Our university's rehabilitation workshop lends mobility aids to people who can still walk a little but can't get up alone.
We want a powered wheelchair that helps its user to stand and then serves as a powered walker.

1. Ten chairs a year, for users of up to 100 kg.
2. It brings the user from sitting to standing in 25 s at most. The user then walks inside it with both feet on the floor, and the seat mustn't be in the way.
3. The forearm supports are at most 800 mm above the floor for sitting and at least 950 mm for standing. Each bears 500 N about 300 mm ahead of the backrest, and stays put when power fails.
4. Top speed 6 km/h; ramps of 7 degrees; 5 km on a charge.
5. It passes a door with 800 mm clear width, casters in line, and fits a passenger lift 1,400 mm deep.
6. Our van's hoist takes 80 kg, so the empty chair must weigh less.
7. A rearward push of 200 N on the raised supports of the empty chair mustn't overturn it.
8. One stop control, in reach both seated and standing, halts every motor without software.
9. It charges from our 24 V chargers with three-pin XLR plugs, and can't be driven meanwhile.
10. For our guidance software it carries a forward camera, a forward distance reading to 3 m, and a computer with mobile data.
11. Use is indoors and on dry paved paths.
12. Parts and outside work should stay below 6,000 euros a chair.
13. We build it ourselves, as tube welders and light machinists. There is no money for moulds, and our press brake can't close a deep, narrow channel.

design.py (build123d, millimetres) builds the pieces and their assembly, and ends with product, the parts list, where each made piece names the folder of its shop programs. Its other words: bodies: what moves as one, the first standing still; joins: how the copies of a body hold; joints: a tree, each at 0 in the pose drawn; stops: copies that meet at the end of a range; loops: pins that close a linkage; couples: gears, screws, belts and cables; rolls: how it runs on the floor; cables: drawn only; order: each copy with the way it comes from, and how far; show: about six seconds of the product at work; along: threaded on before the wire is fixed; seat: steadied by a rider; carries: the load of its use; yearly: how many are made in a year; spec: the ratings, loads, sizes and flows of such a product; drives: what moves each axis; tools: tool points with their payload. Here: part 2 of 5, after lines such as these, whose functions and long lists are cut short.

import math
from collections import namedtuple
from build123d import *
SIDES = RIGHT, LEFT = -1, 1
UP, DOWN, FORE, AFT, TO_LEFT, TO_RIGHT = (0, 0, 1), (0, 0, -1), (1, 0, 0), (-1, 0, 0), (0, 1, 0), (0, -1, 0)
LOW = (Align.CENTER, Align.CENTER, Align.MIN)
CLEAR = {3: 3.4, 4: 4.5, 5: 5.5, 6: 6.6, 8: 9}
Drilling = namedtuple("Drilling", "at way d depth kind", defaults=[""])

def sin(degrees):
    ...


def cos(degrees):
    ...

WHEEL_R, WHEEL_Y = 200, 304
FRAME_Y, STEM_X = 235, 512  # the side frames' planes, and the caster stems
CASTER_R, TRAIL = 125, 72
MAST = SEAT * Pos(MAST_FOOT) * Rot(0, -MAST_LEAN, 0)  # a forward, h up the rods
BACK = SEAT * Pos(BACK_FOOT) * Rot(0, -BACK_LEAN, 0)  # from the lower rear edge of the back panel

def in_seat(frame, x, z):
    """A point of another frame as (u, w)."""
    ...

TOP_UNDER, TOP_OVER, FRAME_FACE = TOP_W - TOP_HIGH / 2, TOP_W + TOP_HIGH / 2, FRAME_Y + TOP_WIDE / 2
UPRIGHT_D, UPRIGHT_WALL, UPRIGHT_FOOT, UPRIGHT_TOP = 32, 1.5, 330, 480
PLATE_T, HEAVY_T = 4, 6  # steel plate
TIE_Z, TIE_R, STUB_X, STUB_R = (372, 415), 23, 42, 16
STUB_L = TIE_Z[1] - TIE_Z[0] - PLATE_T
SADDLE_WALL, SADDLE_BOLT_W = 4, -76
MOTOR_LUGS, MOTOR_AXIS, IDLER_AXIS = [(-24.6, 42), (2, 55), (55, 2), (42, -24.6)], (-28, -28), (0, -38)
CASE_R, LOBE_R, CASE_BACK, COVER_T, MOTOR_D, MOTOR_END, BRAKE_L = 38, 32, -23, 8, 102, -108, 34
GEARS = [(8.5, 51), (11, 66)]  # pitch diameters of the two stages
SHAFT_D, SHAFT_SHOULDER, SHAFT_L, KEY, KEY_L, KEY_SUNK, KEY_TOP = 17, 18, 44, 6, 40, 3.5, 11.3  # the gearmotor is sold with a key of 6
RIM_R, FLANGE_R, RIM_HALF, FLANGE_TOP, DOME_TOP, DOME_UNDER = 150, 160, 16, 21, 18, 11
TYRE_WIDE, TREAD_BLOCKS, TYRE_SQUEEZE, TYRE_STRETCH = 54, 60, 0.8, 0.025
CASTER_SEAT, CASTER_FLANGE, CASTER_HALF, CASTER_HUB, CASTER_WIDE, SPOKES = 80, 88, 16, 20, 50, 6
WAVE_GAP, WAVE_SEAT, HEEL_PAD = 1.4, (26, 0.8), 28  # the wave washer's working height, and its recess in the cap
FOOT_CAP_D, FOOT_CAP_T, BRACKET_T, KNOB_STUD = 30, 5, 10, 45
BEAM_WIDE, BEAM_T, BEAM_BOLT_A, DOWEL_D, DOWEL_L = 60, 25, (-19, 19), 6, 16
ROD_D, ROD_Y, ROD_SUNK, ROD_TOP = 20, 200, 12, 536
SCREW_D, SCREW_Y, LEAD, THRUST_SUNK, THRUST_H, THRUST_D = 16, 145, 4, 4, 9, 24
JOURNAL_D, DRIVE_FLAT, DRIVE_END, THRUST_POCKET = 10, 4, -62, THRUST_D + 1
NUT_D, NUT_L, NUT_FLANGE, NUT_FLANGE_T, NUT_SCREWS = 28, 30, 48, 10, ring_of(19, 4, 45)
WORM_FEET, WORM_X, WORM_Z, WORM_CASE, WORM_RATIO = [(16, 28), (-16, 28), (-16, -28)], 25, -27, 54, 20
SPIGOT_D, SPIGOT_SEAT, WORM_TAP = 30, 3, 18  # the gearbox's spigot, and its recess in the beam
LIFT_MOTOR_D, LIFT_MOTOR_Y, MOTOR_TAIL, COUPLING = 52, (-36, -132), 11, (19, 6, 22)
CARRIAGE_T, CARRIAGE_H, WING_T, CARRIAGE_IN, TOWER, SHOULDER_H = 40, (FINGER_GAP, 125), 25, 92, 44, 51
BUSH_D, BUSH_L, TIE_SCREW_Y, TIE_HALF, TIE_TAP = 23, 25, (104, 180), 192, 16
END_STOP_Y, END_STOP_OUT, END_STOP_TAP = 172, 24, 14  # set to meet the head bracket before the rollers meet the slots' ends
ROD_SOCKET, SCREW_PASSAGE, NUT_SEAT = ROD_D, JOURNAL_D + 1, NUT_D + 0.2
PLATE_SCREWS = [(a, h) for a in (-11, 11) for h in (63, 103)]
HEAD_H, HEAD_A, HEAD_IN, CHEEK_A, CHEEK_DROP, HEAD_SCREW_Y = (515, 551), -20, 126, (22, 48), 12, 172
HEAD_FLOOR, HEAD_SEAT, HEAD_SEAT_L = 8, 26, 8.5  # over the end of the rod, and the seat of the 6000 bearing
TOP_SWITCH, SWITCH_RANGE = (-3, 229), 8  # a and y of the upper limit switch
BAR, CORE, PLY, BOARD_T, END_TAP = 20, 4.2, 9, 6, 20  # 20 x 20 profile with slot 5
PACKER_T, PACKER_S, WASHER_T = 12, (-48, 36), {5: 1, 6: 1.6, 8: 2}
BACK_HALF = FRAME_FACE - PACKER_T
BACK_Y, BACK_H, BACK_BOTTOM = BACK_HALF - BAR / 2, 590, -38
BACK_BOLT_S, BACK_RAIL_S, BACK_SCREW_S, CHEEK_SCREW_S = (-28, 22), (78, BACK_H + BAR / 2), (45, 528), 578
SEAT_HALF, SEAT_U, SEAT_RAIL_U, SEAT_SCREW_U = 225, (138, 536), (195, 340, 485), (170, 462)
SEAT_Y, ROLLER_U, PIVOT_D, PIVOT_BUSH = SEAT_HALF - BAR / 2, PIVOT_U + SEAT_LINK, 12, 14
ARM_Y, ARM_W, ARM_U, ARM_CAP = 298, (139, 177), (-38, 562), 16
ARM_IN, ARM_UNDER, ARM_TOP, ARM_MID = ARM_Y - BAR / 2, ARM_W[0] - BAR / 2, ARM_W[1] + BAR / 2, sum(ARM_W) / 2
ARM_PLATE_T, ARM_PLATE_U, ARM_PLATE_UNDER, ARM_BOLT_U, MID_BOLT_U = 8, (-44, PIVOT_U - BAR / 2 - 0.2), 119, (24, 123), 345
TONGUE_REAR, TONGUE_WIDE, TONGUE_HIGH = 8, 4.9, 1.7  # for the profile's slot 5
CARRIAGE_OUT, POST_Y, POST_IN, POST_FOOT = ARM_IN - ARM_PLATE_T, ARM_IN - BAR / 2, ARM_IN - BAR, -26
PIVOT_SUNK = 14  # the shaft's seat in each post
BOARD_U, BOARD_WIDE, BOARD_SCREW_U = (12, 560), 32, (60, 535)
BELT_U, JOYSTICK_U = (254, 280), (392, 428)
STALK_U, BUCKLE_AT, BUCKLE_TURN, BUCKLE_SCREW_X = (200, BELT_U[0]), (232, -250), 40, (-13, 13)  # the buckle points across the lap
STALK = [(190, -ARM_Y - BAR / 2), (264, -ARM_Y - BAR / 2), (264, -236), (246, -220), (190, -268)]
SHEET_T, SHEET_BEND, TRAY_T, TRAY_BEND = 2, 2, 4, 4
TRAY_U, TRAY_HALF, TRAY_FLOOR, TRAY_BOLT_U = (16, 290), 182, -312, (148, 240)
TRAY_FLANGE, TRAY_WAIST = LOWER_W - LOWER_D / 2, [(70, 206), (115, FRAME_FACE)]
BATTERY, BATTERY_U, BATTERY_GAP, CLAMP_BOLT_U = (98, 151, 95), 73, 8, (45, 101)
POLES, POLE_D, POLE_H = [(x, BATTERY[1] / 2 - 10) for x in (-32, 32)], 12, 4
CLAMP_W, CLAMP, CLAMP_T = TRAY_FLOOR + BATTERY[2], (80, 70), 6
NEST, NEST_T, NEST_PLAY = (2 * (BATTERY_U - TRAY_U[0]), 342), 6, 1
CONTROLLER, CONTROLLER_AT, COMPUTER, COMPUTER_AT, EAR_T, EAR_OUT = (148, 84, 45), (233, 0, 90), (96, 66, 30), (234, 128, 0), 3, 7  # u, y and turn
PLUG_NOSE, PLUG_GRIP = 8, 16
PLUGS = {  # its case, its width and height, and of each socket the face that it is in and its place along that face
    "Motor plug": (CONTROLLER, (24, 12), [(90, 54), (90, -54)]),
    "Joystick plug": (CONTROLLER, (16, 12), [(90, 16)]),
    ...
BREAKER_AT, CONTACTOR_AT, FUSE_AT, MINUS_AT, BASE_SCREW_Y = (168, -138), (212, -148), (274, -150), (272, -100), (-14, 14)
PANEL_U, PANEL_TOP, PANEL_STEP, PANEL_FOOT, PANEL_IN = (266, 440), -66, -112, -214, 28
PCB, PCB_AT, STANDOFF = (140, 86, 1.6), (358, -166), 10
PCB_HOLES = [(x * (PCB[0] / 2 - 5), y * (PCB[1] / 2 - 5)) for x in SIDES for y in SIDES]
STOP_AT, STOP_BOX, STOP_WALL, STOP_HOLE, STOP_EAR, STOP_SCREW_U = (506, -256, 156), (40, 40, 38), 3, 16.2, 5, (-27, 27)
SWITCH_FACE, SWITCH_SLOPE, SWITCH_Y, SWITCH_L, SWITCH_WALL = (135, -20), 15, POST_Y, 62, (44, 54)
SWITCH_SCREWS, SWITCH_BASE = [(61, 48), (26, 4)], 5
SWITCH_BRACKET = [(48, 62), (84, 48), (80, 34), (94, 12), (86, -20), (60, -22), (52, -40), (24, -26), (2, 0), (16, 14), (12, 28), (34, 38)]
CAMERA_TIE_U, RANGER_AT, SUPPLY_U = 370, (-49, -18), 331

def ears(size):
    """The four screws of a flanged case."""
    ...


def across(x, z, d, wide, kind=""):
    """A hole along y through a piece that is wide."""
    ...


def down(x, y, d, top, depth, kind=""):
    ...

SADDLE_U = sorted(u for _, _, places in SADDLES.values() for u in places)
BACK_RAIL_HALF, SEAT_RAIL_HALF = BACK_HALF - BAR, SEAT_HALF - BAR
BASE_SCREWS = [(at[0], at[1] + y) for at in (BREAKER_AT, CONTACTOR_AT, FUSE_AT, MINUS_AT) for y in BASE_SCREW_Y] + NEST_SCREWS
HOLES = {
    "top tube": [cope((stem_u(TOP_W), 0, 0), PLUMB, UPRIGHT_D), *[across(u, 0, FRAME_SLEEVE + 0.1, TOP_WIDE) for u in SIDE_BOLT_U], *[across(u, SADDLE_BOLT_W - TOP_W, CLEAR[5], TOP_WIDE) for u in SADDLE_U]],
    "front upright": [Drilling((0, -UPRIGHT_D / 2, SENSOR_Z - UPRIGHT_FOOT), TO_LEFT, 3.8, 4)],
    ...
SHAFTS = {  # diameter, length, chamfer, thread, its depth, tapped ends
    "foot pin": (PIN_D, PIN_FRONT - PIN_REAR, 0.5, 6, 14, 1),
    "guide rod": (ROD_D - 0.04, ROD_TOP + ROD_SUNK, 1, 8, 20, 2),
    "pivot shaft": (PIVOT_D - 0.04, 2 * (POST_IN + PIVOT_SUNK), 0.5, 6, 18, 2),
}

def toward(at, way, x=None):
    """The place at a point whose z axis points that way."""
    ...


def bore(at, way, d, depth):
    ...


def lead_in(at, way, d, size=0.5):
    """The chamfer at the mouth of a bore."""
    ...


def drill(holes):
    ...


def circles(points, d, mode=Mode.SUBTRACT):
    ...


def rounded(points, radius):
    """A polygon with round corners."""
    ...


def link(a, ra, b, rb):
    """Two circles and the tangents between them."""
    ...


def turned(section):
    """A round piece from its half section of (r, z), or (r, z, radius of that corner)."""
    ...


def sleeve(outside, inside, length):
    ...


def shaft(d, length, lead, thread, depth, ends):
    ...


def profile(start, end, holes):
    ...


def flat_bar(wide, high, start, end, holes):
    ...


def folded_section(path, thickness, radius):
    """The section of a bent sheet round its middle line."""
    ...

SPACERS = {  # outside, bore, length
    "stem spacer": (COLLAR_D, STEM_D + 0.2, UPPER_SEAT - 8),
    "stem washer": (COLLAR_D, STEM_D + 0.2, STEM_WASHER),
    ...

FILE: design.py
def make_guide_rod():
    return shaft(*SHAFTS["guide rod"])


def make_stop_collar():  # the lift's lower stop; both carriages are run down on these before the coupling is clamped
    return sleeve(*SPACERS["stop collar"])


def carriage_outline():
    """(y, h): a wing for the nut, a tower for the bushes, and a wing for the arm plate."""
    (low, high), inner, outer = CARRIAGE_H, ROD_Y - TOWER / 2, ROD_Y + TOWER / 2
    with BuildSketch() as outline:
        Polygon((CARRIAGE_IN, high), (CARRIAGE_IN, high - WING_T), (inner, high - WING_T), (inner, low), (outer, low), (outer + 20, SHOULDER_H), (CARRIAGE_OUT, SHOULDER_H), (CARRIAGE_OUT, high - 8), (outer + 20, high), align=None)
        for corner in ((inner, high - WING_T), (outer + 20, SHOULDER_H)):
            fillet(outline.vertices().sort_by_distance(corner)[0], 8.5)
    return outline.sketch


def make_carriage():
    top = CARRIAGE_H[1]
    with BuildPart() as block:
        extrude(Plane.YZ * carriage_outline(), amount=CARRIAGE_T / 2, both=True)
        bore((0, ROD_Y, top), DOWN, BUSH_D, top)  # H7 for two wrapped bushes
        bore((0, SCREW_Y, top), DOWN, NUT_SEAT, WING_T)
        drill([down(a, SCREW_Y + y, CLEAR[5], top, WING_T) for a, y in NUT_SCREWS])
        drill([down(0, END_STOP_Y, 6, top, END_STOP_TAP, "tap")])
        drill(HOLES["carriage"])
    return block.part


def make_cross_tie():  # lapped on the backs of both carriages, so that the arms can't swing sideways
    return profile(-TIE_HALF, TIE_HALF, HOLES["cross tie"])


def head_bracket(side):
    """Holds the tops of rod and screw, and is the back's upper corner: it stands on the upright, which so props the rod."""
    (low, high), back, rail = HEAD_H, MAST.inverse() * BACK, BACK_RAIL_S[1]
    with BuildPart() as head:
        with BuildSketch(Plane.XZ.offset(-side * HEAD_IN)):
            add(rounded([(HEAD_A, low), (CHEEK_A[0], low), (CHEEK_A[0] + 4, low - CHEEK_DROP), (CHEEK_A[1], low - CHEEK_DROP), (CHEEK_A[1], high), (HEAD_A, high)], 3))
        extrude(amount=FRAME_FACE - HEAD_IN, dir=(0, side, 0))
        for x, half, top in ((-BAR, BACK_HALF, BACK_H), (-BAR, BACK_RAIL_HALF, rail + BAR), (0, BACK_HALF, rail + BAR)):  # room for upright, rail and panel
            with Locations(back * Pos(x, 0, top)):
                Box(4 * BAR, 2 * half, 4 * BAR, align=(Align.MIN, Align.CENTER, Align.MAX), mode=Mode.SUBTRACT)
        with Locations((0, 0, low)):  # only the cheek reaches lower
            Box(4 * CHEEK_A[1], 2 * BACK_HALF, CHEEK_DROP, align=(Align.CENTER, Align.CENTER, Align.MAX), mode=Mode.SUBTRACT)
        bore((0, side * SCREW_Y, low), UP, HEAD_SEAT, HEAD_SEAT_L)  # H7: the bearing is fast on its screw and slides here, so the back lifts off
        lead_in((0, side * SCREW_Y, low), UP, HEAD_SEAT, 1)
        bore((0, side * SCREW_Y, low), UP, 20, 14)
        bore((0, side * ROD_Y, ROD_TOP), DOWN, ROD_D + 0.2, ROD_TOP - low)
        lead_in((0, side * ROD_Y, low), UP, ROD_D + 0.2, 1)
        with Locations((0, side * ROD_Y, high)):
            CounterBoreHole(6.2, 12.5, high - ROD_TOP - HEAD_FLOOR)
        for s in (rail, CHEEK_SCREW_S):
            with Locations(back * toward((-BAR / 2, side * FRAME_FACE, s), (0, side, 0))):
                CounterBoreHole(CLEAR[5] / 2, 5.2, 1, depth=PACKER_T + BAR)
        with Locations(back * toward((-BAR - 45, side * HEAD_SCREW_Y, rail), AFT)):
            CounterBoreHole(CLEAR[5] / 2, 5.2, 30, depth=45)
        if side == LEFT:  # for the upper limit switch
            bore((*TOP_SWITCH, low), UP, 12.3, high - low)
            bore((*TOP_SWITCH, high), DOWN, 26, high - low - 8)
    return head.part


def make_right_head_bracket():
    return head_bracket(RIGHT)


def make_left_head_bracket():
    return head_bracket(LEFT)


def make_rod_sleeve():  # takes the screw's clamping force off the nylon
    return sleeve(*SPACERS["rod sleeve"])


# ---- Back and seat
def make_back_upright():
    return profile(BACK_BOTTOM, BACK_H, HOLES["back upright"])


def make_back_rail():
    return profile(-BACK_RAIL_HALF, BACK_RAIL_HALF, HOLES["back rail"])


def make_back_packer():  # the upright stands on its step
    with BuildPart() as packer:
        add(flat_bar(BAR, PACKER_T + BAR, *PACKER_S, [down(s, 0, CLEAR[5], BAR, 2 * BAR) for s in BACK_BOLT_S]))
        with Locations((BACK_BOTTOM, 0, (PACKER_T - BAR) / 2)):
            Box(PACKER_S[1] - BACK_BOTTOM, BAR, BAR, align=(Align.MIN, Align.CENTER, Align.MIN), mode=Mode.SUBTRACT)
    return packer.part


def plywood(start, end, wide, thick, corner, holes):
    with BuildPart() as panel:
        with BuildSketch():
            with Locations(((start + end) / 2, 0)):
                RectangleRounded(end - start, wide, corner)
        extrude(amount=thick)
        drill(holes)
    return panel.part


PANELS = {  # from, to, width, thickness, corner, holes
    "back panel": (0, BACK_H, 2 * BACK_HALF, PLY, 3, [down(s, y * BACK_Y, CLEAR[5], PLY, PLY) for s in BACK_SCREW_S for y in SIDES]),
    "seat panel": (*SEAT_U, 2 * SEAT_HALF, PLY, 3, [down(u, y * SEAT_Y, CLEAR[5], PLY, PLY, "sink") for u in SEAT_SCREW_U for y in SIDES]),
    "left arm board": (*BOARD_U, BOARD_WIDE, BOARD_T, 4, [down(MID_BOLT_U, 0, CLEAR[6], BOARD_T, BOARD_T), *[down(u, 0, CLEAR[5], BOARD_T, BOARD_T, "sink") for u in BOARD_SCREW_U]]),
}
PANELS["right arm board"] = (*PANELS["left arm board"][:5], PANELS["left arm board"][5] + [down(u, 0, CLEAR[5], BOARD_T, BOARD_T) for u in JOYSTICK_U])


def make_back_panel():
    return plywood(*PANELS["back panel"])


def make_seat_panel():
    return plywood(*PANELS["seat panel"])


def make_seat_bar():
    return flat_bar(BAR, BAR, *SEAT_U, HOLES["seat bar"])


def make_seat_rail():
    return profile(-SEAT_RAIL_HALF, SEAT_RAIL_HALF, HOLES["seat rail"])


def make_pivot_shaft():
    return shaft(*SHAFTS["pivot shaft"])


def make_pivot_sleeve():
    return sleeve(*SPACERS["pivot sleeve"])


def make_roller_spacer():
    return sleeve(*SPACERS["roller spacer"])


# ---- Arms
def arm_plate_outline():
    (rear, front), low = ARM_PLATE_U, ARM_PLATE_UNDER
    return rounded([(rear, low), (front, low), (front, ARM_TOP), (rear, ARM_TOP)], 4)


def arm_plate(side):
    """Its two tongues lie in the bars' slots and carry the user; the bolts only hold the bars on them."""
    with BuildPart() as plate:
        extrude(arm_plate_outline(), amount=ARM_PLATE_T / 2, both=True)
        with BuildSketch(Plane.XY.offset(-side * ARM_PLATE_T / 2)):
            with Locations(*[(TONGUE_REAR, w) for w in ARM_W]):
                Rectangle(ARM_PLATE_U[1] - TONGUE_REAR, TONGUE_WIDE, align=(Align.MIN, Align.CENTER))
        extrude(amount=-side * TONGUE_HIGH)
        drill(arm_plate_holes(side))
    return plate.part


def arm_plate_holes(side):
    """All from outside."""
    sunk = [Drilling((*in_seat(MAST, a, h), -side * ARM_PLATE_T / 2), (0, 0, side), CLEAR[8], ARM_PLATE_T, "sink") for a, h in PLATE_SCREWS]
    return sunk + [Drilling((u, w, -side * (ARM_PLATE_T / 2 + TONGUE_HIGH)), (0, 0, side), CLEAR[5], ARM_PLATE_T + TONGUE_HIGH) for u in ARM_BOLT_U for w in ARM_W]


def make_right_arm_plate():
    return arm_plate(RIGHT)


def make_left_arm_plate():
    return arm_plate(LEFT)


def make_arm_bar():
    return profile(*ARM_U, HOLES["arm bar"])


def make_post():
    """Solid bar: the pivot shaft sits in it, and is screwed against the floor of its seat. z points inward."""
    with BuildPart() as post:
        add(flat_bar(BAR, BAR, POST_FOOT, ARM_TOP, [down(0, 0, CLEAR[6], BAR / 2, BAR), *[down(w, 0, CLEAR[5], BAR / 2, BAR) for w in ARM_W]]))
        bore((0, 0, BAR / 2), DOWN, PIVOT_D, PIVOT_SUNK)
        lead_in((0, 0, BAR / 2), DOWN, PIVOT_D)
    return post.part


def make_buckle_stalk():
    with BuildPart() as stalk:
        with BuildSketch():
            add(rounded(STALK, 8))
            circles([(u, -ARM_Y) for u in STALK_U], CLEAR[5])
            circles([(BUCKLE_AT[0] + x * cos(BUCKLE_TURN), BUCKLE_AT[1] + x * sin(BUCKLE_TURN)) for x in BUCKLE_SCREW_X], CLEAR[5])
        extrude(amount=PLATE_T / 2, both=True)
    return stalk.part


def make_arm_spacer():
    return sleeve(*SPACERS["arm spacer"])


def make_right_arm_board():
    return plywood(*PANELS["right arm board"])


def make_left_arm_board():
    return plywood(*PANELS["left arm board"])


def arm_cap(hand):
    """Closes the ends of both bars, and reaches back along their outer side and underside."""
    top, under, wall = ARM_TOP - ARM_MID, ARM_UNDER - ARM_MID, 5
    outline = [(ARM_CAP, top - 2), (-10, top - 2), (-10, -2), (-32, -2), (-32, under - wall), (ARM_CAP, under - wall)]
    with BuildPart() as cap:
        with BuildSketch(Plane.XZ.offset(hand * BAR / 2)):
            add(rounded(outline, 4))
        extrude(amount=BAR + wall, dir=(0, hand, 0))
        with Locations((0, 0, under)):
            Box(4 * BAR, BAR + 0.2, 4 * BAR, align=(Align.MAX, Align.CENTER, Align.MIN), mode=Mode.SUBTRACT)
        with Locations(*[toward((ARM_CAP, 0, w - ARM_MID), FORE) for w in ARM_W]):
            CounterBoreHole(CLEAR[5] / 2, 4.8, 8, depth=ARM_CAP)
        if hand == LEFT:  # pilot hole for the camera's screw; it stays empty at the rear of the right arm
            bore((ARM_CAP, 0, 0), AFT, 3.8, 14)
    return cap.part


def make_right_hand_cap():
    return arm_cap(RIGHT)


def make_left_hand_cap():
    return arm_cap(LEFT)


# ---- Mountings of the electrics
def tray_path():
    floor, flange, half = TRAY_FLOOR - TRAY_T / 2, TRAY_FLANGE - TRAY_T / 2, TRAY_HALF
    return [(-FRAME_FACE, flange), (-half, flange), (-half, floor), (half, floor), (half, flange), (FRAME_FACE, flange)]


def tray_plan():
    half = [(TRAY_U[0], TRAY_WAIST[0][1]), *TRAY_WAIST, (TRAY_U[1], FRAME_FACE)]
    return half + [(u, -y) for u, y in half[::-1]]


def make_battery_tray():
    with BuildPart() as tray:
        extrude(Plane.YZ.offset(TRAY_U[0]) * folded_section(tray_path(), TRAY_T, TRAY_BEND), amount=TRAY_U[1] - TRAY_U[0])
        with BuildSketch():
            Polygon(*tray_plan(), align=None)
            circles([(u, s * FRAME_Y) for u in TRAY_BOLT_U for s in SIDES] + [(u, 0) for u in CLAMP_BOLT_U], CLEAR[6])
            circles(BASE_SCREWS, CLEAR[4])
        extrude(amount=2 * TRAY_FLOOR, mode=Mode.INTERSECT)
        drill(HOLES["battery tray"])
    return tray.part


def make_battery_nest():  # a frame on the tray's floor, in which the two batteries stand
    with BuildPart() as nest:
        with BuildSketch():
            with Locations((BATTERY_U, 0)):
                RectangleRounded(*NEST, 8)
                RectangleRounded(BATTERY[0] + NEST_PLAY, 2 * BATTERY[1] + BATTERY_GAP + NEST_PLAY, 4, mode=Mode.SUBTRACT)
        extrude(amount=NEST_T / 2, both=True)
        drill(HOLES["battery nest"])
    return nest.part


def make_battery_clamp():
    with BuildPart() as plate:
        with BuildSketch():
            with Locations((BATTERY_U, 0)):
                RectangleRounded(*CLAMP, 6)
            circles([(u, 0) for u in CLAMP_BOLT_U], CLEAR[6])
        extrude(amount=CLAMP_T / 2, both=True)
    return plate.part


def panel_path():
    flange, web = SHEET_T / 2, SHEET_T / 2 + PANEL_IN
    return [(flange, PANEL_TOP), (flange, PANEL_STEP), (web, PANEL_STEP), (web, PANEL_FOOT)]


def panel_holes():
    """(u, w, d): the saddles' bolts, and the board's standoffs."""
    return [(u, SADDLE_BOLT_W, CLEAR[5]) for u in SADDLE_U[:2]] + [(PCB_AT[0] + x, PCB_AT[1] + y, CLEAR[3]) for x, y in PCB_HOLES]


def make_board_panel():
    with BuildPart() as panel:
        extrude(Plane.YZ.offset(PANEL_U[0]) * folded_section(panel_path(), SHEET_T, SHEET_BEND), amount=PANEL_U[1] - PANEL_U[0])
        drill([across(u, w, d, 4 * PANEL_IN) for u, w, d in panel_holes()])
    return panel.part


def make_control_board():
    with BuildPart() as board:
        with BuildSketch():
            Rectangle(*PCB[:2])
            circles(PCB_HOLES, 3.2)
        extrude(amount=PCB[2])
    return board.part


def make_stop_box():  # inside the right arm, a hand's breadth ahead of the stick; open underneath
    (long, wide, high), arm, slot = STOP_BOX, -ARM_IN - STOP_AT[1], ARM_W[0] - STOP_AT[2]
    with BuildPart() as box:
        with BuildSketch():
            with Locations((0, arm)):
                RectangleRounded(long, wide / 2 - arm, 5, align=(Align.CENTER, Align.MIN))
        extrude(amount=-high)
        offset(amount=-STOP_WALL, openings=box.faces().sort_by(Axis.Z)[0])
        with BuildSketch(Plane.XZ.offset(-arm)):  # the ears
            with Locations((0, slot)):
                SlotCenterToCenter(STOP_SCREW_U[1] - STOP_SCREW_U[0], BAR - 2)
            circles([(u, slot) for u in STOP_SCREW_U], CLEAR[5])
        extrude(amount=-STOP_EAR)
        bore((0, 0, 0), DOWN, STOP_HOLE, STOP_WALL)
        bore((0, 0, 6 - high), AFT, 6, long)  # the lead's way
    return box.part


def make_switch_bracket():
    """Carries the lower limit switch, which senses the foot of the right post; the lead lies between its ribs."""
    axis, reach = Pos(SWITCH_FACE) * Rot(0, 0, -SWITCH_SLOPE), SWITCH_Y - FRAME_FACE - PLATE_T
    with BuildPart() as bracket:
        extrude(rounded(SWITCH_BRACKET, 2), amount=SWITCH_BASE)
        with BuildSketch():
            with Locations(axis * Pos(-94, 29), axis * Pos(-96, -21)):
                RectangleRounded(36, 7, 2, rotation=-15)
        extrude(amount=reach - 4)
        with Locations(axis * Pos(-sum(SWITCH_WALL) / 2, 0, 0)):
            Box(SWITCH_WALL[1] - SWITCH_WALL[0], 24, reach + 11, align=LOW)
            with Locations(Pos(0, 0, reach) * Rot(0, 90, 0)):
                Cylinder(6.15, 12, mode=Mode.SUBTRACT)
        drill([down(u, w, CLEAR[5], SWITCH_BASE, SWITCH_BASE) for u, w in SWITCH_SCREWS])
    return bracket.part


def make_sensor_bracket():
    """A guard frame on the left upright, with the range sensor in its nose."""
    face, (y, z) = -TIE_R - 3, RANGER_AT
    with BuildPart() as bracket:
        with BuildSketch(Plane.XZ.offset(-face)) as frame:
            Polygon((-72, 24), (-68, -42), (20, -42), (20, 24), align=None)
            fillet(frame.vertices().sort_by_distance((-68, -42))[0], 18)
            with Locations((-53, -7), (-31, -7)):
                RectangleRounded(16, 40, 6, mode=Mode.SUBTRACT)
        extrude(amount=12)
        with Locations((0, face, 0)):
            Box(24, 16, STUB_L - 6, align=(Align.CENTER, Align.MIN, Align.CENTER))
        Cylinder(UPRIGHT_D / 2, 2 * STUB_L, mode=Mode.SUBTRACT)
        with Locations(toward((8, y, z), FORE)):
            Cylinder(14, 20, align=LOW)
            Hole(10.1)
        with Locations(toward((0, face - 12, 0), TO_RIGHT)):
            CounterBoreHole(2.6, 5, 10)
    return bracket.part


# ---- Standard parts
SOCKET_HEAD = {3: (5.5, 3, 2.5), 4: (7, 4, 3), 5: (8.5, 5, 4), 6: (10, 6, 5), 8: (13, 8, 6)}  # ISO 4762: head, height, key
BUTTON_HEAD = {3: (5.7, 1.65, 2), 4: (7.6, 2.2, 2.5), 5: (9.5, 2.75, 3), 6: (10.5, 3.3, 4), 8: (14, 4.4, 5)}  # ISO 7380
SUNK_HEAD = {5: (11.2, 3.1, 3), 8: (17.9, 4.95, 5)}  # ISO 10642
HEX_HEAD = {5: (8, 3.5), 6: (10, 4), 12: (18, 7.5)}  # ISO 4014 and 4017: flats, height
LARGE_WASHER = {5: (15, 5.3), 6: (18, 6.4), 8: (24, 8.4)}  # ISO 7093
PLUG_RIB = 0.3  # how far the ribs of a plug are larger than its tube, a side
PAN_HEAD = {3.5: (6.6, 2.9, 2.5), 4.8: (9.1, 4, 3.5)}
LOCK_NUT = {5: (8, 4.7, 6.2), 6: (10, 5.2, 7), 8: (13, 6.8, 9.2), 12: (18, 10.8, 14.4)}  # ISO 7040: flats, hexagon, height
BEARINGS = {"608": (8, 12.5, 22, 7), "6000": (10, 15.1, 26, 8), "6001": (12, 17.1, 28, 8)}  # bore, inner ring, outside, width


def make_screw(name):
    """A screw by its standard name, such as ISO4762 M5x20."""
    kind, size = name.split()
    d, long = map(float, size.lstrip("M").split("x"))
    if kind == "ISO4017":
        return make_hex_bolt(d, long)
    head, high, key = {"ISO4762": SOCKET_HEAD, "ISO7380": BUTTON_HEAD, "ISO10642": SUNK_HEAD, "TAPPING": PAN_HEAD}[kind][d]
    r, rim = d / 2, head / 2
    tip = [(0, -long), (0.1 * d, -long), (r, 0.8 * d - long)] if kind == "TAPPING" else [(0, -long), (r - 0.5, -long), (r, 0.5 - long)]
    top = {
        "ISO4762": [(r, 0), (rim, 0), (rim, 0.9 * high), (rim - 0.1 * high, high), (0, high)],
        "ISO7380": [(r, 0), (rim, 0), (rim, 0.15 * high), (0.9 * rim, 0.4 * high), (0.68 * rim, 0.76 * high), (0.42 * rim, high), (0, high)],
        "ISO10642": [(r, -high), (rim, 0), (0, 0)],
        "TAPPING": [(r, 0), (rim, 0), (rim, 0.58 * high), (0.66 * rim, high), (0, high)],
    }[kind]
    with BuildPart() as screw:
        add(turned(tip + top))
        with BuildSketch(Plane.XY.offset(top[-1][1])):
            RegularPolygon(key / 2, 6, major_radius=False)
        extrude(amount=-0.55 * high, mode=Mode.SUBTRACT)
    return screw.part


def make_hex_bolt(d, long):
    flats, high = HEX_HEAD[d]
    with BuildPart() as bolt:
        with BuildSketch():
            RegularPolygon(flats / 2, 6, major_radius=False)
        extrude(amount=high)
        add(turned([(0, -long), (d / 2 - 0.5, -long), (d / 2, 0.5 - long), (d / 2, 0), (0, 0)]))
    return bolt.part


def make_large_washer(d):
    return sleeve(*LARGE_WASHER[d], WASHER_T[d])


def hexagon(flats, high, hole):
    with BuildPart() as piece:
        with BuildSketch():
            RegularPolygon(flats / 2, 6, major_radius=False)
            Circle(hole / 2, mode=Mode.SUBTRACT)
        extrude(amount=high)
    return piece.part


def make_lock_nut(d):
    flats, body, high = LOCK_NUT[d]
    with BuildPart() as nut:
        add(hexagon(flats, body, d))
        with Locations((0, 0, body)):
            Cone(0.47 * flats, 0.4 * flats, high - body, align=LOW)
        Hole(d / 2)
    return nut.part


def make_inner_ring(name):
    hole, ring, _, wide = BEARINGS[name]
    return sleeve(ring, hole, wide)


def make_outer_ring(name):
    _, ring, outside, wide = BEARINGS[name]
    return sleeve(outside, ring + 0.5, wide)


def make_slot_nut():
    with BuildPart() as nut:
        with BuildSketch(Plane.YZ.offset(-4)):
            half = [(2.4, 0.8), (2.4, 0), (4, 0), (4, -2.4), (2.7, -3.7)]
            Polygon(*[(-y, z) for y, z in half], *half[::-1], align=None)
        extrude(amount=11.5)
        Hole(2.5)
    return nut.part


def make_wave_washer(outside=25.6, inside=21.4, thick=0.3):
    rise = (WAVE_GAP - thick) / 2
    rims = [Edge.make_spline([(d / 2 * cos(a), d / 2 * sin(a), rise + rise * cos(3 * a)) for a in range(0, 360, 10)], periodic=True) for d in (inside, outside)]
    with BuildPart() as washer:
        extrude(Face.make_surface_from_curves(*rims), amount=thick, dir=UP)
    return washer.part


def make_key():
    with BuildPart() as key:
        with BuildSketch():
            SlotOverall(KEY_L, KEY)
        extrude(amount=KEY)
    return key.part


def make_pivot_bush():
    return turned([(PIVOT_D / 2, 1), (PIVOT_D / 2, -11), (PIVOT_BUSH / 2, -11), (PIVOT_BUSH / 2, 0), (10, 0), (10, 1)])


def make_thrust_washer(hole):
    with BuildPart() as washer:
        add(sleeve(THRUST_D, hole, 3.2))
        with Locations((0, 0, THRUST_H / 2)):
            Torus(8.5, 2.4, mode=Mode.SUBTRACT)
    return washer.part


def make_thrust_balls():
    with BuildPart() as balls:
        with Locations((0, 0, -0.8)):
            add(sleeve(22.5, 11.5, 1.6))
        with PolarLocations(8.5, 10):
            Sphere(2.38)
    return balls.part


def make_round_plug(d, wall):
    tip, root = d / 2 - wall + PLUG_RIB, d / 2 - wall - 1
    ribs = [corner for z in (-3, -7, -11) for corner in ((root, z), (tip, z), (root, z - 2))]
    return turned([(0, 4), (d / 2 - 2, 4), (d / 2, 2), (d / 2, 0), (root, 0), *ribs, (root - 1.4, -13), (root - 1.4, 2.5), (0, 2.5)])


def make_flat_plug(wide, high, wall, corner):
    with BuildPart() as plug:
        with BuildSketch():
            RectangleRounded(wide, high, corner)
        extrude(amount=3)
        for levels, inset, deep in (((0,), wall + 1, 13), ((-3, -7, -11), wall, 0.8)):  # shank, and oversize ribs as the tube bends them
            with BuildSketch(*[Plane.XY.offset(z) for z in levels]):
                RectangleRounded(wide - 2 * inset, high - 2 * inset, corner - inset)
                RectangleRounded(wide - 2 * wall - 5, high - 2 * wall - 5, 0.5, mode=Mode.SUBTRACT)
            extrude(amount=-deep)
    return plug.part


def make_dowel():
    r = DOWEL_D / 2
    return turned([(0, 0), (r - 0.6, 0), (r, 0.6), (r, DOWEL_L - 0.6), (r - 0.6, DOWEL_L), (0, DOWEL_L)])


def make_star_knob():
    with BuildPart() as knob:
        add(turned([(0, -KNOB_STUD), (3, -KNOB_STUD), (3, 0), (6, 0), (6, 5), (12.5, 7), (12.5, 13), (10, 15), (0, 15)]))
        with PolarLocations(15, 7):
            Cylinder(4.5, 40, mode=Mode.SUBTRACT)
    return knob.part


# ---- Tyres
def tyre(seat, flange, half, radius, wide, grooves, blocks=0):
    """Its foot is smaller and wider than the rim, which stretches and squeezes it."""
    belly, half, seat = (flange + radius) / 2 - 2, half + TYRE_SQUEEZE, seat * (1 - TYRE_STRETCH)
    with BuildPart() as rubber:
        with BuildSketch(Plane.XZ):
            with BuildLine():
                Polyline((flange + 0.5, half), (seat, half), (seat, -half), (flange + 0.5, -half))
                for s in SIDES:
                    ThreePointArc((flange + 0.5, s * half), (belly, s * wide / 2), (radius - 8, s * (wide / 2 - 6)))
                ThreePointArc((radius - 8, 6 - wide / 2), (radius, 0), (radius - 8, wide / 2 - 6))
            make_face()
            with Locations(*[(radius - z * z / 56, z) for z in grooves]):
                Rectangle(5, 2, mode=Mode.SUBTRACT)
        revolve(axis=Axis.Z)
        for s in SIDES if blocks else ():
            with PolarLocations(radius - 4, blocks, (s + 1) * 90 / blocks):
                with Locations(Pos(0, 0, s * (wide / 2 - 7)) * Rot(0, -s * 38, 0)):
                    Box(9, 3.5, 19, mode=Mode.SUBTRACT)
    return rubber.part


def make_drive_tyre():
    return tyre(RIM_R, FLANGE_R, RIM_HALF, WHEEL_R, TYRE_WIDE, (-6, 6), TREAD_BLOCKS)


def make_caster_tyre():
    return tyre(CASTER_SEAT, CASTER_FLANGE, CASTER_HALF, CASTER_R, CASTER_WIDE, (-12, -4, 4, 12))


# ---- Solid wheel 75 x 32 of the anti-tip frame
TIP_WHEEL_D = 75  # diameter over the tread
TIP_WHEEL_W = 32  # tread width
TIP_WHEEL_HUB = 38  # hub length, between the fork's cheeks
TIP_WHEEL_BORE = 12  # bore for the axle
TIP_WHEEL_ROLLERS = 0  # rollers, 0 for a plain bush
TIP_WHEEL_SEAT = 20  # bearing's outside diameter
TIP_WHEEL_BOSS = 30  # hub diameter
TIP_WHEEL_RIM = 59  # diameter under the tread
TIP_WHEEL_WALL = 3.4  # thickness of web and rim; the ribs have 0.8 of it
TIP_WHEEL_RIBS = 6  # ribs a side


def make_tip_wheel_centre():
    inside = TIP_WHEEL_RIM / 2 - TIP_WHEEL_WALL
    with BuildPart() as centre:
        with Locations((0, 0, TIP_WHEEL_HUB / 2)):
            Cylinder(TIP_WHEEL_RIM / 2, TIP_WHEEL_W)
            Cylinder(inside, TIP_WHEEL_W, mode=Mode.SUBTRACT)
            Cylinder(inside + 0.1, TIP_WHEEL_WALL)  # web
            with PolarLocations((inside + TIP_WHEEL_BOSS / 2) / 2, TIP_WHEEL_RIBS):
                Box(inside - TIP_WHEEL_BOSS / 2 + 2, TIP_WHEEL_WALL * 0.8, TIP_WHEEL_W * 0.75)
            Cylinder(TIP_WHEEL_BOSS / 2, TIP_WHEEL_HUB)
            Cylinder(TIP_WHEEL_SEAT / 2, TIP_WHEEL_HUB, mode=Mode.SUBTRACT)
    return centre.part


def make_tip_wheel_tread():
    with BuildPart() as tread:
        with Locations((0, 0, TIP_WHEEL_HUB / 2)):
            Cylinder(TIP_WHEEL_D / 2, TIP_WHEEL_W)
            fillet(tread.edges(), TIP_WHEEL_W * 0.16)
            Cylinder(TIP_WHEEL_RIM / 2, TIP_WHEEL_W, mode=Mode.SUBTRACT)
    return tread.part


def make_tip_wheel_bearing():
    deep = 1.5 if TIP_WHEEL_ROLLERS else 0  # the rollers' ends show in a groove
    middle, r = (TIP_WHEEL_SEAT + TIP_WHEEL_BORE) / 4, (TIP_WHEEL_SEAT - TIP_WHEEL_BORE) / 4 - 0.6
    with BuildPart() as bearing:
        with Locations((0, 0, TIP_WHEEL_HUB / 2)):
            Cylinder(TIP_WHEEL_SEAT / 2, TIP_WHEEL_HUB)
            if TIP_WHEEL_ROLLERS:
                Cylinder(middle + r, TIP_WHEEL_HUB, mode=Mode.SUBTRACT)
                Cylinder(middle + r, TIP_WHEEL_HUB - 2 * deep)
                with PolarLocations(middle, TIP_WHEEL_ROLLERS):
                    Cylinder(r, TIP_WHEEL_HUB - 1)
            Cylinder(TIP_WHEEL_BORE / 2, TIP_WHEEL_HUB, mode=Mode.SUBTRACT)
    return bearing.part


# ---- Drive gearmotor: z runs out along the shaft from the face of the lugs; the gears' teeth aren't drawn
def gearbox_outline(wall=0):
    with BuildSketch() as outline:
        add(link((0, 0), CASE_R - wall, IDLER_AXIS, LOBE_R - wall))
        circles([MOTOR_AXIS], 24 - 2 * wall, Mode.ADD)
    return outline.sketch


def make_drive_gearbox():
    with BuildPart() as case:
        extrude(gearbox_outline(), amount=CASE_BACK)
        with BuildSketch():
            for lug in MOTOR_LUGS:
                add(link(lug, 7.5, Vector(lug) * 0.6, 12))
        extrude(amount=CASE_BACK)
        with Locations((*MOTOR_AXIS, CASE_BACK)):
            Cylinder(MOTOR_D / 2, 9, align=LOW)
        extrude(gearbox_outline(4), amount=CASE_BACK + 4, mode=Mode.SUBTRACT)
        with Locations((0, 0, CASE_BACK)):
            Cylinder(11, 11, align=LOW)
        for at, depth in (((0, 0), 21), (IDLER_AXIS, 22), (MOTOR_AXIS, 23)):
            bore((*at, 0), DOWN, 8.06, depth)
        drill([down(x, y, 6.5, 0, -CASE_BACK) for x, y in MOTOR_LUGS])
    return case.part


def make_drive_cover():
    with BuildPart() as cover:
        extrude(gearbox_outline(), amount=COVER_T)
        extrude(link((0, 0), 23, IDLER_AXIS, 13), amount=SHAFT_SHOULDER - 2.5)
        extrude(gearbox_outline(4), amount=COVER_T - 4, mode=Mode.SUBTRACT)
        bore((0, 0, 0), UP, 35, 14)
        bore((0, 0, 0), UP, 22.2, SHAFT_SHOULDER)  # the lip seal runs here
        bore((*IDLER_AXIS, 0), UP, 8.06, 12)
    return cover.part


def make_output_bearing():
    return sleeve(35, 22.06, 10)


def make_output_shaft():
    gear, end = GEARS[1][1] / 2 - 0.6, SHAFT_SHOULDER + SHAFT_L
    with BuildPart() as axle:
        add(turned([(0, -20), (4, -20), (4, -11.8), (8, -11.8), (8, -9), (gear, -9), (gear, 2), (13, 2), (13, 3.9), (11, 3.9), (11, SHAFT_SHOULDER), (SHAFT_D / 2 - 0.01, SHAFT_SHOULDER), (SHAFT_D / 2 - 0.01, end - 0.5), (SHAFT_D / 2 - 0.5, end), (0, end)]))
        with BuildSketch(Plane.YZ.offset(SHAFT_D / 2 - KEY_SUNK)):
            with Locations((0, SHAFT_SHOULDER + SHAFT_L / 2)):
                SlotOverall(KEY_L, KEY, rotation=90)
        extrude(amount=KEY, mode=Mode.SUBTRACT)
        bore((0, 0, end), DOWN, 8, 24)
    return axle.part


def make_idler_gear():
    gear, pinion = GEARS[0][1] / 2 - 0.4, GEARS[1][0] / 2
    return turned([(0, -21.9), (4, -21.9), (4, -18), (gear, -18), (gear, -11), (pinion, -11), (pinion, 3.8), (4, 3.8), (4, 11.9), (0, 11.9)])


def make_drive_motor():
    """Can, magnets and end shield."""
    r, end = MOTOR_D / 2, MOTOR_END
    return turned([(r, CASE_BACK), (r, end + 12), (r - 3, end + 12), (r - 3, end + 2), (r - 5, end), (4.03, end), (4.03, end + 8), (r - 7, end + 5), (r - 7, end + 24), (36, end + 24), (36, CASE_BACK - 12), (r - 3, CASE_BACK - 12), (r - 3, CASE_BACK)])


def make_drive_armature():
    """Pinion, windings, commutator, brake disc and encoder magnet on one shaft."""
    end, pinion = MOTOR_END, GEARS[0][0] / 2
    return turned([(0, -10), (pinion, -10), (pinion, -18.8), (4, -18.8), (4, -27), (26, -27), (30, -36), (35, -36), (35, end + 26), (30, end + 26), (26, end + 20), (14, end + 20), (14, end + 8.2), (4, end + 8.2), (4, end - 2), (26, end - 2), (26, end - 6), (4, end - 6), (4, end - 25), (9, end - 25), (9, end - 29), (0, end - 29)])


def make_drive_brake():
    """Spring brake with its coil, the Hall board under its cap, and the release lever."""
    end = MOTOR_END
    with BuildPart() as brake:
        add(turned([(36, end), (36, end - BRAKE_L + 3), (33, end - BRAKE_L), (0, end - BRAKE_L), (0, end - 31), (30, end - 31), (30, end - 23), (7, end - 23), (7, end - 6.2), (29, end - 6.2), (29, end)]))
        with Locations(Pos(0, 0, end - 14) * Rot(0, 0, 225) * Pos(48, 0, 0)):
            Box(30, 10, 5)
    return brake.part


# ---- Lift gearmotor: z runs up the screw. It mounts by either face, and the right one is turned over, so both worms lie in one line
def spigot(face, way):
    """(r, z) round the spigot that stands on a face."""
    r, end = SPIGOT_D / 2 - 0.02, face + way * (SPIGOT_SEAT - 0.5)
    return [(r, face), (r, end - way * 0.5), (r - 0.5, end), (10, end)]


def make_worm_gearbox():
    with BuildPart() as case:
        with BuildSketch():
            Circle(27)
            for foot in WORM_FEET:
                add(link(foot, 6, Vector(foot) * 0.6, 9))
        extrude(amount=-WORM_CASE)
        add(turned([*spigot(0, 1), (10, 0)]))
        with Locations(toward((WORM_X, LIFT_MOTOR_Y[0], WORM_Z), TO_LEFT)):
            Cone(16, 8, 58, align=LOW)
            Cylinder(LIFT_MOTOR_D / 2, 4, align=LOW)
        bore((0, 0, -17), DOWN, 44, WORM_CASE)
        bore((0, 0, -9), DOWN, 30, 8)
        bore((0, 0, 0), DOWN, 20, 9)
        bore((WORM_X, LIFT_MOTOR_Y[0], WORM_Z), TO_LEFT, 6.06, 56)
        bore((WORM_X, LIFT_MOTOR_Y[0] + 6, WORM_Z), TO_LEFT, 12, 43)
        drill([down(x, y, CLEAR[5], 0, WORM_CASE) for x, y in WORM_FEET])
    return case.part


def make_worm_cover():
    return turned([*spigot(-WORM_CASE, -1), (10, -45), (15, -45), (15, -38), (22, -38), (22, -WORM_CASE)])


def make_worm_bearing():
    return sleeve(30, 17.06, 7)


def make_worm_wheel():
    with BuildPart() as wheel:
        add(turned([(0, 2 - WORM_CASE), (8.5, 2 - WORM_CASE), (8.5, -37.9), (11, -37.9), (11, -33), (19.8, -33), (19.8, -21), (11, -21), (11, -16.1), (8.5, -16.1), (8.5, -2), (0, -2)]))
        with BuildSketch():  # the screw's flatted end goes in here
            Circle(JOURNAL_D / 2 + 0.02)
            split(bisect_by=Plane.YZ.offset(DRIVE_FLAT + 0.02), keep=Keep.BOTTOM)
        extrude(amount=-WORM_CASE, mode=Mode.SUBTRACT)
        for z, way in ((-2, DOWN), (2 - WORM_CASE, UP)):
            lead_in((0, 0, z), way, 2 * DRIVE_FLAT, 2)
    return wheel.part


def make_lift_motor():
    """Can, magnets, end shield and encoder cap; z runs from the gearbox along the can."""
    r, long = LIFT_MOTOR_D / 2, LIFT_MOTOR_Y[0] - LIFT_MOTOR_Y[1]
    return turned([(r, 0), (r, long - 14), (r - 3, long - 12), (r - 3, long - 2), (r - 5, long), (3.5, long), (3.5, long - 2), (r - 6, long - 2), (r - 6, long - 12), (3.03, long - 12), (3.03, long - 18), (r - 2, long - 16), (r - 2, 60), (18, 60), (18, 10), (r - 2, 10), (r - 2, 0)])

def make_lift_armature():
    """Worm, windings, commutator and encoder magnet on one shaft, whose tail takes the coupling."""
    long = LIFT_MOTOR_Y[0] - LIFT_MOTOR_Y[1]
    return turned([(0, -55.9), (3, -55.9), (3, -48), (5, -48), (5, -22), (3, -22), (3, 3), (13, 3), (17.5, 12), (17.5, 58), (13, 66), (7, 66), (7, long - 18.2), (3, long - 18.2), (3, long - 9), (8, long - 9), (8, long - 6), (3, long - 6), (3, long + MOTOR_TAIL), (0, long + MOTOR_TAIL)])


def make_coupling():
    outside, inside, long = COUPLING
    with BuildPart() as coupling:
        Cylinder(outside / 2, long)
        Hole(inside / 2)
        with Locations(*[(0, 0, z - 0.3) for z in (-2.5, 0, 2.5)]):
            add(sleeve(outside, inside + 4, 0.6), mode=Mode.SUBTRACT)
        for s in SIDES:
            with Locations((outside / 4, 0, s * (long / 2 - 3))):  # the slit, and the well of its screw
                Box(outside / 2, 0.8, 6, mode=Mode.SUBTRACT)
            bore((6, 3, s * (long / 2 - 3)), TO_LEFT, 4.5, outside)
    return coupling.part


def make_lead_screw():
    r, end, foot, top = SCREW_D / 2, JOURNAL_D / 2, THRUST_H - THRUST_SUNK, HEAD_H[0]
    with BuildPart() as screw:
        add(turned([(0, DRIVE_END), (end - 0.5, DRIVE_END), (end, DRIVE_END + 0.5), (end, foot), (r, foot), (r, top - 1), (r - 1, top), (end, top), (end, top + 9.5), (end - 0.5, top + 10), (0, top + 10)]))
        with Locations((DRIVE_FLAT + 2, 0, DRIVE_END)):
            Box(4, JOURNAL_D, -BEAM_T - DRIVE_END, align=LOW, mode=Mode.SUBTRACT)
    return screw.part


def make_lead_nut():
    with BuildPart() as nut:
        with BuildSketch():
            Circle(NUT_FLANGE / 2)
            Rectangle(CARRIAGE_T, NUT_FLANGE, mode=Mode.INTERSECT)
            circles(NUT_SCREWS, 5)
        extrude(amount=-NUT_FLANGE_T)
        Cylinder(NUT_D / 2, NUT_L, align=LOW)
        Hole(SCREW_D / 2 + 0.05)
    return nut.part


# ---- Controls and belt
JOYSTICK_ROWS = [(-54, 24, 26, 50), (-47, 54, 13, 64), (-30, 76, 5, 73), (0, 84, 3, 77), (30, 80, 5, 74), (55, 74, 23, 72), (80, 66, 46, 74), (98, 50, 61, 77), (104, 30, 67, 76)]  # x, width, underside, top
STICK_PIVOT, CHARGE_SOCKET = 70, (68, 0, 30)


def make_joystick_case():
    with BuildPart() as case:
        for x, wide, low, high in JOYSTICK_ROWS:
            with BuildSketch(Plane.YZ.offset(x)):
                with Locations((0, (low + high) / 2)):
                    RectangleRounded(wide, high - low, 0.42 * min(wide, high - low))
        loft()
        with BuildSketch():
            RectangleRounded(64, 28, 6)
        extrude(amount=12)
        with Locations((0, 0, STICK_PIVOT - 4)):  # the boot's collar
            Cone(30, 25, 18, align=LOW)
        with Locations((48, -15, 66), (48, 15, 66), (64, 0, 66), (80, -14, 68), (80, 14, 68)):  # keys for power, horn, speed and the lift
            Cylinder(5.5, 9, align=LOW)
        with Locations(toward(CHARGE_SOCKET, AFT)):  # XLR 3, under the nose
            Cylinder(11, 24, align=LOW)
            add(sleeve(19, 15.8, 14), mode=Mode.SUBTRACT)
            with PolarLocations(4, 3, 0, 270):
                Cylinder(1.2, 12, align=LOW, mode=Mode.SUBTRACT)
        with Locations((0, 0, STICK_PIVOT)):
            Sphere(10.05, mode=Mode.SUBTRACT)
            Cone(5.5, 22, 14, align=LOW, mode=Mode.SUBTRACT)
        drill([Drilling((u - sum(JOYSTICK_U) / 2, 0, 0), UP, 5, 12) for u in JOYSTICK_U])
    return case.part


def make_joystick_stick():
    with BuildPart() as stick:
        Sphere(10)
        add(turned([(0, 0), (4, 0), (4, 14), (14, 15), (17, 22), (21, 27), (25, 31), (24, 34), (12, 39), (9, 44), (11, 62), (10, 68), (6, 71), (0, 71)]))
    return stick.part


def make_belt_retractor():
    """The reel hangs under the left arm, with the belt wound in and its tongue down."""
    reel = (6, -41)
    with BuildPart() as belt:
        with BuildSketch(Plane.XZ):
            with Locations(reel):
                Circle(39)
            with Locations((0, -15)):
                RectangleRounded(70, 30, 5)
        extrude(amount=25, both=True)
        with BuildSketch(Plane.XZ):  # covers of the spring and the lock
            with Locations(reel):
                Circle(31)
        extrude(amount=30, both=True)
        with BuildSketch(Plane.XZ):
            add(rounded([(-2, -76), (-8, -118), (-20, -146), (-14, -153), (40, -153), (44, -146), (32, -118), (24, -76)], 2))
        extrude(amount=8, both=True)
        drill([down(u - sum(BELT_U) / 2, 0, 5, 0, 12) for u in BELT_U])
    return belt.part


def make_belt_tongue():
    with BuildPart() as tongue:
        with BuildSketch(Plane.XZ):
            with Locations((13, -153)):
                Rectangle(24, 36, align=(Align.CENTER, Align.MAX))
            with Locations((13, -174)):
                RectangleRounded(12, 16, 2, mode=Mode.SUBTRACT)
        extrude(amount=1.5, both=True)
    return tongue.part


def make_belt_tag():
    with BuildPart() as tag:
        with BuildSketch(Plane.XZ.offset(8)):
            Polygon((-46, -110), (-26, -112), (10, -94), (10, -84), (-30, -90), align=None)
        extrude(amount=1)
    return tag.part


def make_belt_buckle():  # its mouth looks along x
    with BuildPart() as buckle:
        Box(70, 34, 20, align=LOW)
        fillet(buckle.edges().filter_by(Axis.Z), 3)
        with Locations((8, 0, 20)):  # the release key
            Box(26, 22, 2, align=LOW)
        with Locations((25, 0, 12)):
            Box(40, 25, 4, mode=Mode.SUBTRACT)
        chamfer(buckle.faces().sort_by(Axis.X)[-1].inner_wires()[0].edges(), 1)
        drill([Drilling((x, 0, 0), UP, 5, 9) for x in BUCKLE_SCREW_X])
    return buckle.part


# ---- Supply and electronics
def make_battery():
    long, wide, high = BATTERY
    with BuildPart() as block:
        Box(long, wide, high, align=LOW)
        fillet(block.edges().filter_by(Axis.Z), 4)
        with Locations(*[(x, y, high) for x, y in POLES]):
            Cylinder(POLE_D / 2, POLE_H, align=LOW)
        drill([down(x, y, 5, high + POLE_H, 10) for x, y in POLES])
    return block.part


# A crimp ring for M5; the lead leaves along x.
RING_HOLE = 5.3  # hole in the ring
RING_B = 9.5  # ring's outer diameter
RING_T = 1  # ring thickness
RING_F = 8.3  # from the stud's axis to the sleeve
RING_H = 13.5  # sleeve length
RING_BARREL = 5.6  # barrel's outer diameter; its bore is BARREL - 2 T
RING_BARRELL = 6.2  # barrel length
RING_SLEEVE = 6.7  # sleeve diameter before crimping


def make_ring_terminal():
    with BuildPart() as terminal:
        with BuildSketch():
            Circle(RING_B / 2)
            with Locations((RING_F / 2 - 0.1, 0)):
                Rectangle(RING_F - 0.2, 0.85 * RING_BARREL)  # the neck, which runs into the barrel
            Circle(RING_HOLE / 2, mode=Mode.SUBTRACT)
        extrude(amount=RING_T)
        with BuildSketch(Plane.YZ.offset(RING_F - 0.8)):
            with Locations((0, RING_BARREL / 2)):
                Circle(RING_BARREL / 2)
                Circle(RING_BARREL / 2 - RING_T, mode=Mode.SUBTRACT)
        extrude(amount=RING_BARRELL)
    return terminal.part


def make_ring_sleeve():
    with BuildPart() as sleeve:
        with BuildSketch(Plane.YZ.offset(RING_F)):
            with Locations((0, RING_BARREL / 2)):
                Circle(RING_SLEEVE / 2)
                Circle(RING_BARREL / 2 + 0.03, mode=Mode.SUBTRACT)
        extrude(amount=RING_H)
        fillet(sleeve.edges().filter_by(GeomType.CIRCLE).group_by(Axis.X)[-1].sort_by(SortBy.RADIUS)[-1], 0.2)
    return sleeve.part


def make_pole_boot():
    """It is pulled over pole, screw and lug, and grips the pole."""
    with BuildPart() as boot:
        extrude(link((0, 0), POLE_D / 2 + 2, (16, 0), 6), amount=POLE_H + 9)
        fillet(boot.edges().group_by(Axis.Z)[-1], 2)
        bore((0, 0, 0), UP, POLE_D - 0.4, POLE_H + 7.5)
        Box(30, 7.5, POLE_H + 7.5, align=(Align.MIN, Align.CENTER, Align.MIN), mode=Mode.SUBTRACT)
    return boot.part


def plug_nose(wide, high, play=0):
    """Its section, with the rib that keys it."""
    with BuildSketch() as nose:
        RectangleRounded(wide + play, high + play, 1)
        with Locations((wide / 4, high / 2)):
            Rectangle(2 + play, 2 + play)
    return nose.sketch


def sockets(name):
    """The mouths of a plug's sockets, in its case's frame; z points out."""
    size, _, places = PLUGS[name]
    return [Rot(0, 0, face) * toward((size[face // 90 % 2] / 2, along, size[2] / 2), FORE, TO_LEFT) for face, along in places]


def make_plug(name):
    wide, high = PLUGS[name][1]
    with BuildPart() as plug:
        extrude(plug_nose(wide, high), amount=-PLUG_NOSE)
        with BuildSketch():
            RectangleRounded(wide + 3, high + 4, 2)
        extrude(amount=PLUG_GRIP)
    return plug.part


def flanged_case(size, fins=0):
    long, wide, high = size
    with BuildPart() as case:
        Box(long, wide, high, align=LOW)
        fillet(case.edges().filter_by(Axis.Z), 5)
        with BuildSketch():
            RectangleRounded(long - 18, wide + 4 * EAR_OUT - 2, 4)
            circles(ears(size), CLEAR[4])
        extrude(amount=EAR_T)
        with Locations((0, 0, high)):
            with GridLocations(0, 8, 1, fins):
                Box(long - 24, 4, 8, mode=Mode.SUBTRACT)
        for name in (name for name in PLUGS if PLUGS[name][0] == size):
            for mouth in sockets(name):
                extrude(mouth * plug_nose(*PLUGS[name][1], 0.2), amount=-PLUG_NOSE - 0.5, mode=Mode.SUBTRACT)
    return case.part


def make_drive_controller():
    return flanged_case(CONTROLLER, 8)


def make_vision_computer():
    return flanged_case(COMPUTER, 6)


def make_breaker():
    with BuildPart() as breaker:
        Box(18, 72, 60, align=LOW)
        Box(18, 44, 78, align=LOW)
        with Locations((0, 6, 78)):
            Box(10, 7, 9, align=LOW)
        drill([Drilling((0, y, 0), UP, 4, 10) for y in BASE_SCREW_Y])
    return breaker.part


def make_contactor():
    with BuildPart() as contactor:
        Cylinder(22, 88, align=LOW)
        fillet(contactor.edges().group_by(Axis.Z)[-1], 6)
        with BuildSketch(Plane.XY.offset(88)):  # the cover of its two M6 studs
            SlotOverall(30, 22, rotation=90)
        extrude(amount=12)
        drill([Drilling((0, y, 0), UP, 4, 10) for y in BASE_SCREW_Y])
    return contactor.part


def make_fuse_block():
    with BuildPart() as block:
        Box(20, 46, 22, align=LOW)
        Box(5, 19, 30, align=LOW)  # the blade fuse
        drill([Drilling((0, y, 0), UP, 4, 10) for y in BASE_SCREW_Y])
    return block.part


def make_minus_bar():
    with BuildPart() as bar:
        Box(20, 48, 18, align=LOW)
        with Locations((0, 0, 18)):
            with GridLocations(0, 12, 1, 4):
                Cylinder(4, 4, align=LOW)
        drill([Drilling((0, y, 0), UP, 4, 10) for y in BASE_SCREW_Y])
    return bar.part


def make_limit_switch():
    return turned([(0, 0), (5.2, 0), (5.2, 1), (6, 1), (6, SWITCH_L), (5.2, SWITCH_L), (5.2, SWITCH_L + 6), (0, SWITCH_L + 6)])


def make_range_sensor():
    return turned([(0, -18), (10, -18), (10, 0), (12, 0), (11, 2), (0, 2)])


def make_camera():
    with BuildPart() as camera:
        with BuildSketch():
            RectangleRounded(40, 16, 4)
        extrude(amount=7)
        with Locations((10, 0, 7)):
            Cylinder(6, 4, align=LOW)
        with Locations((-10, 0, 7)):
            Hole(CLEAR[5] / 2)
    return camera.part


# The emergency stop button
ESTOP_D = 16  # threaded body in the hole
ESTOP_COLLAR = 20  # collar diameter
ESTOP_COLLAR_H = 5  # collar height
ESTOP_HEAD = 30  # mushroom head diameter
ESTOP_HEAD_H = 14  # head height
ESTOP_RISE = 27  # head's top above the panel, without a key
ESTOP_TRAVEL = 4  # travel to the latch
ESTOP_KEY_D = 0  # lock barrel in the head, 0 for twist release
ESTOP_PANEL = 2  # panel thickness that it is drawn for
ESTOP_MAX_PANEL = 3.5  # thickest panel
ESTOP_NUT = 20  # fixing ring diameter
ESTOP_NUT_H = 4  # fixing ring height
ESTOP_DEEP = 28  # depth behind the panel's front, without solder tabs
ESTOP_BLOCK_W = 8.8  # width of one contact block
ESTOP_BLOCK_L = 17.8  # length of the contact blocks
ESTOP_BLOCKS = 2  # contact blocks side by side
ESTOP_SCREW = 0  # head of a terminal screw, turned from behind (0: solder tabs)
ESTOP_TERM_W = 2.8  # solder tab's width (0: screw terminals)
ESTOP_TERM_T = 0.5  # solder tab's thickness
ESTOP_TERM_L = 6  # solder tab's length


def make_estop_body():
    with BuildPart() as body:
        Cylinder(ESTOP_COLLAR / 2, ESTOP_COLLAR_H, align=(Align.CENTER, Align.CENTER, Align.MIN))
        fillet(body.edges().group_by(Axis.Z)[-1], 1.2)
        Cylinder(ESTOP_D / 2, ESTOP_MAX_PANEL + ESTOP_NUT_H + 2, rotation=(180, 0, 0), align=(Align.CENTER, Align.CENTER, Align.MIN))
        with Locations((0, 0, ESTOP_COLLAR_H)):
            Cylinder(0.41 * ESTOP_D + 0.15, 2 * ESTOP_TRAVEL + 2, mode=Mode.SUBTRACT)  # the head's stem slides here
    return body.part
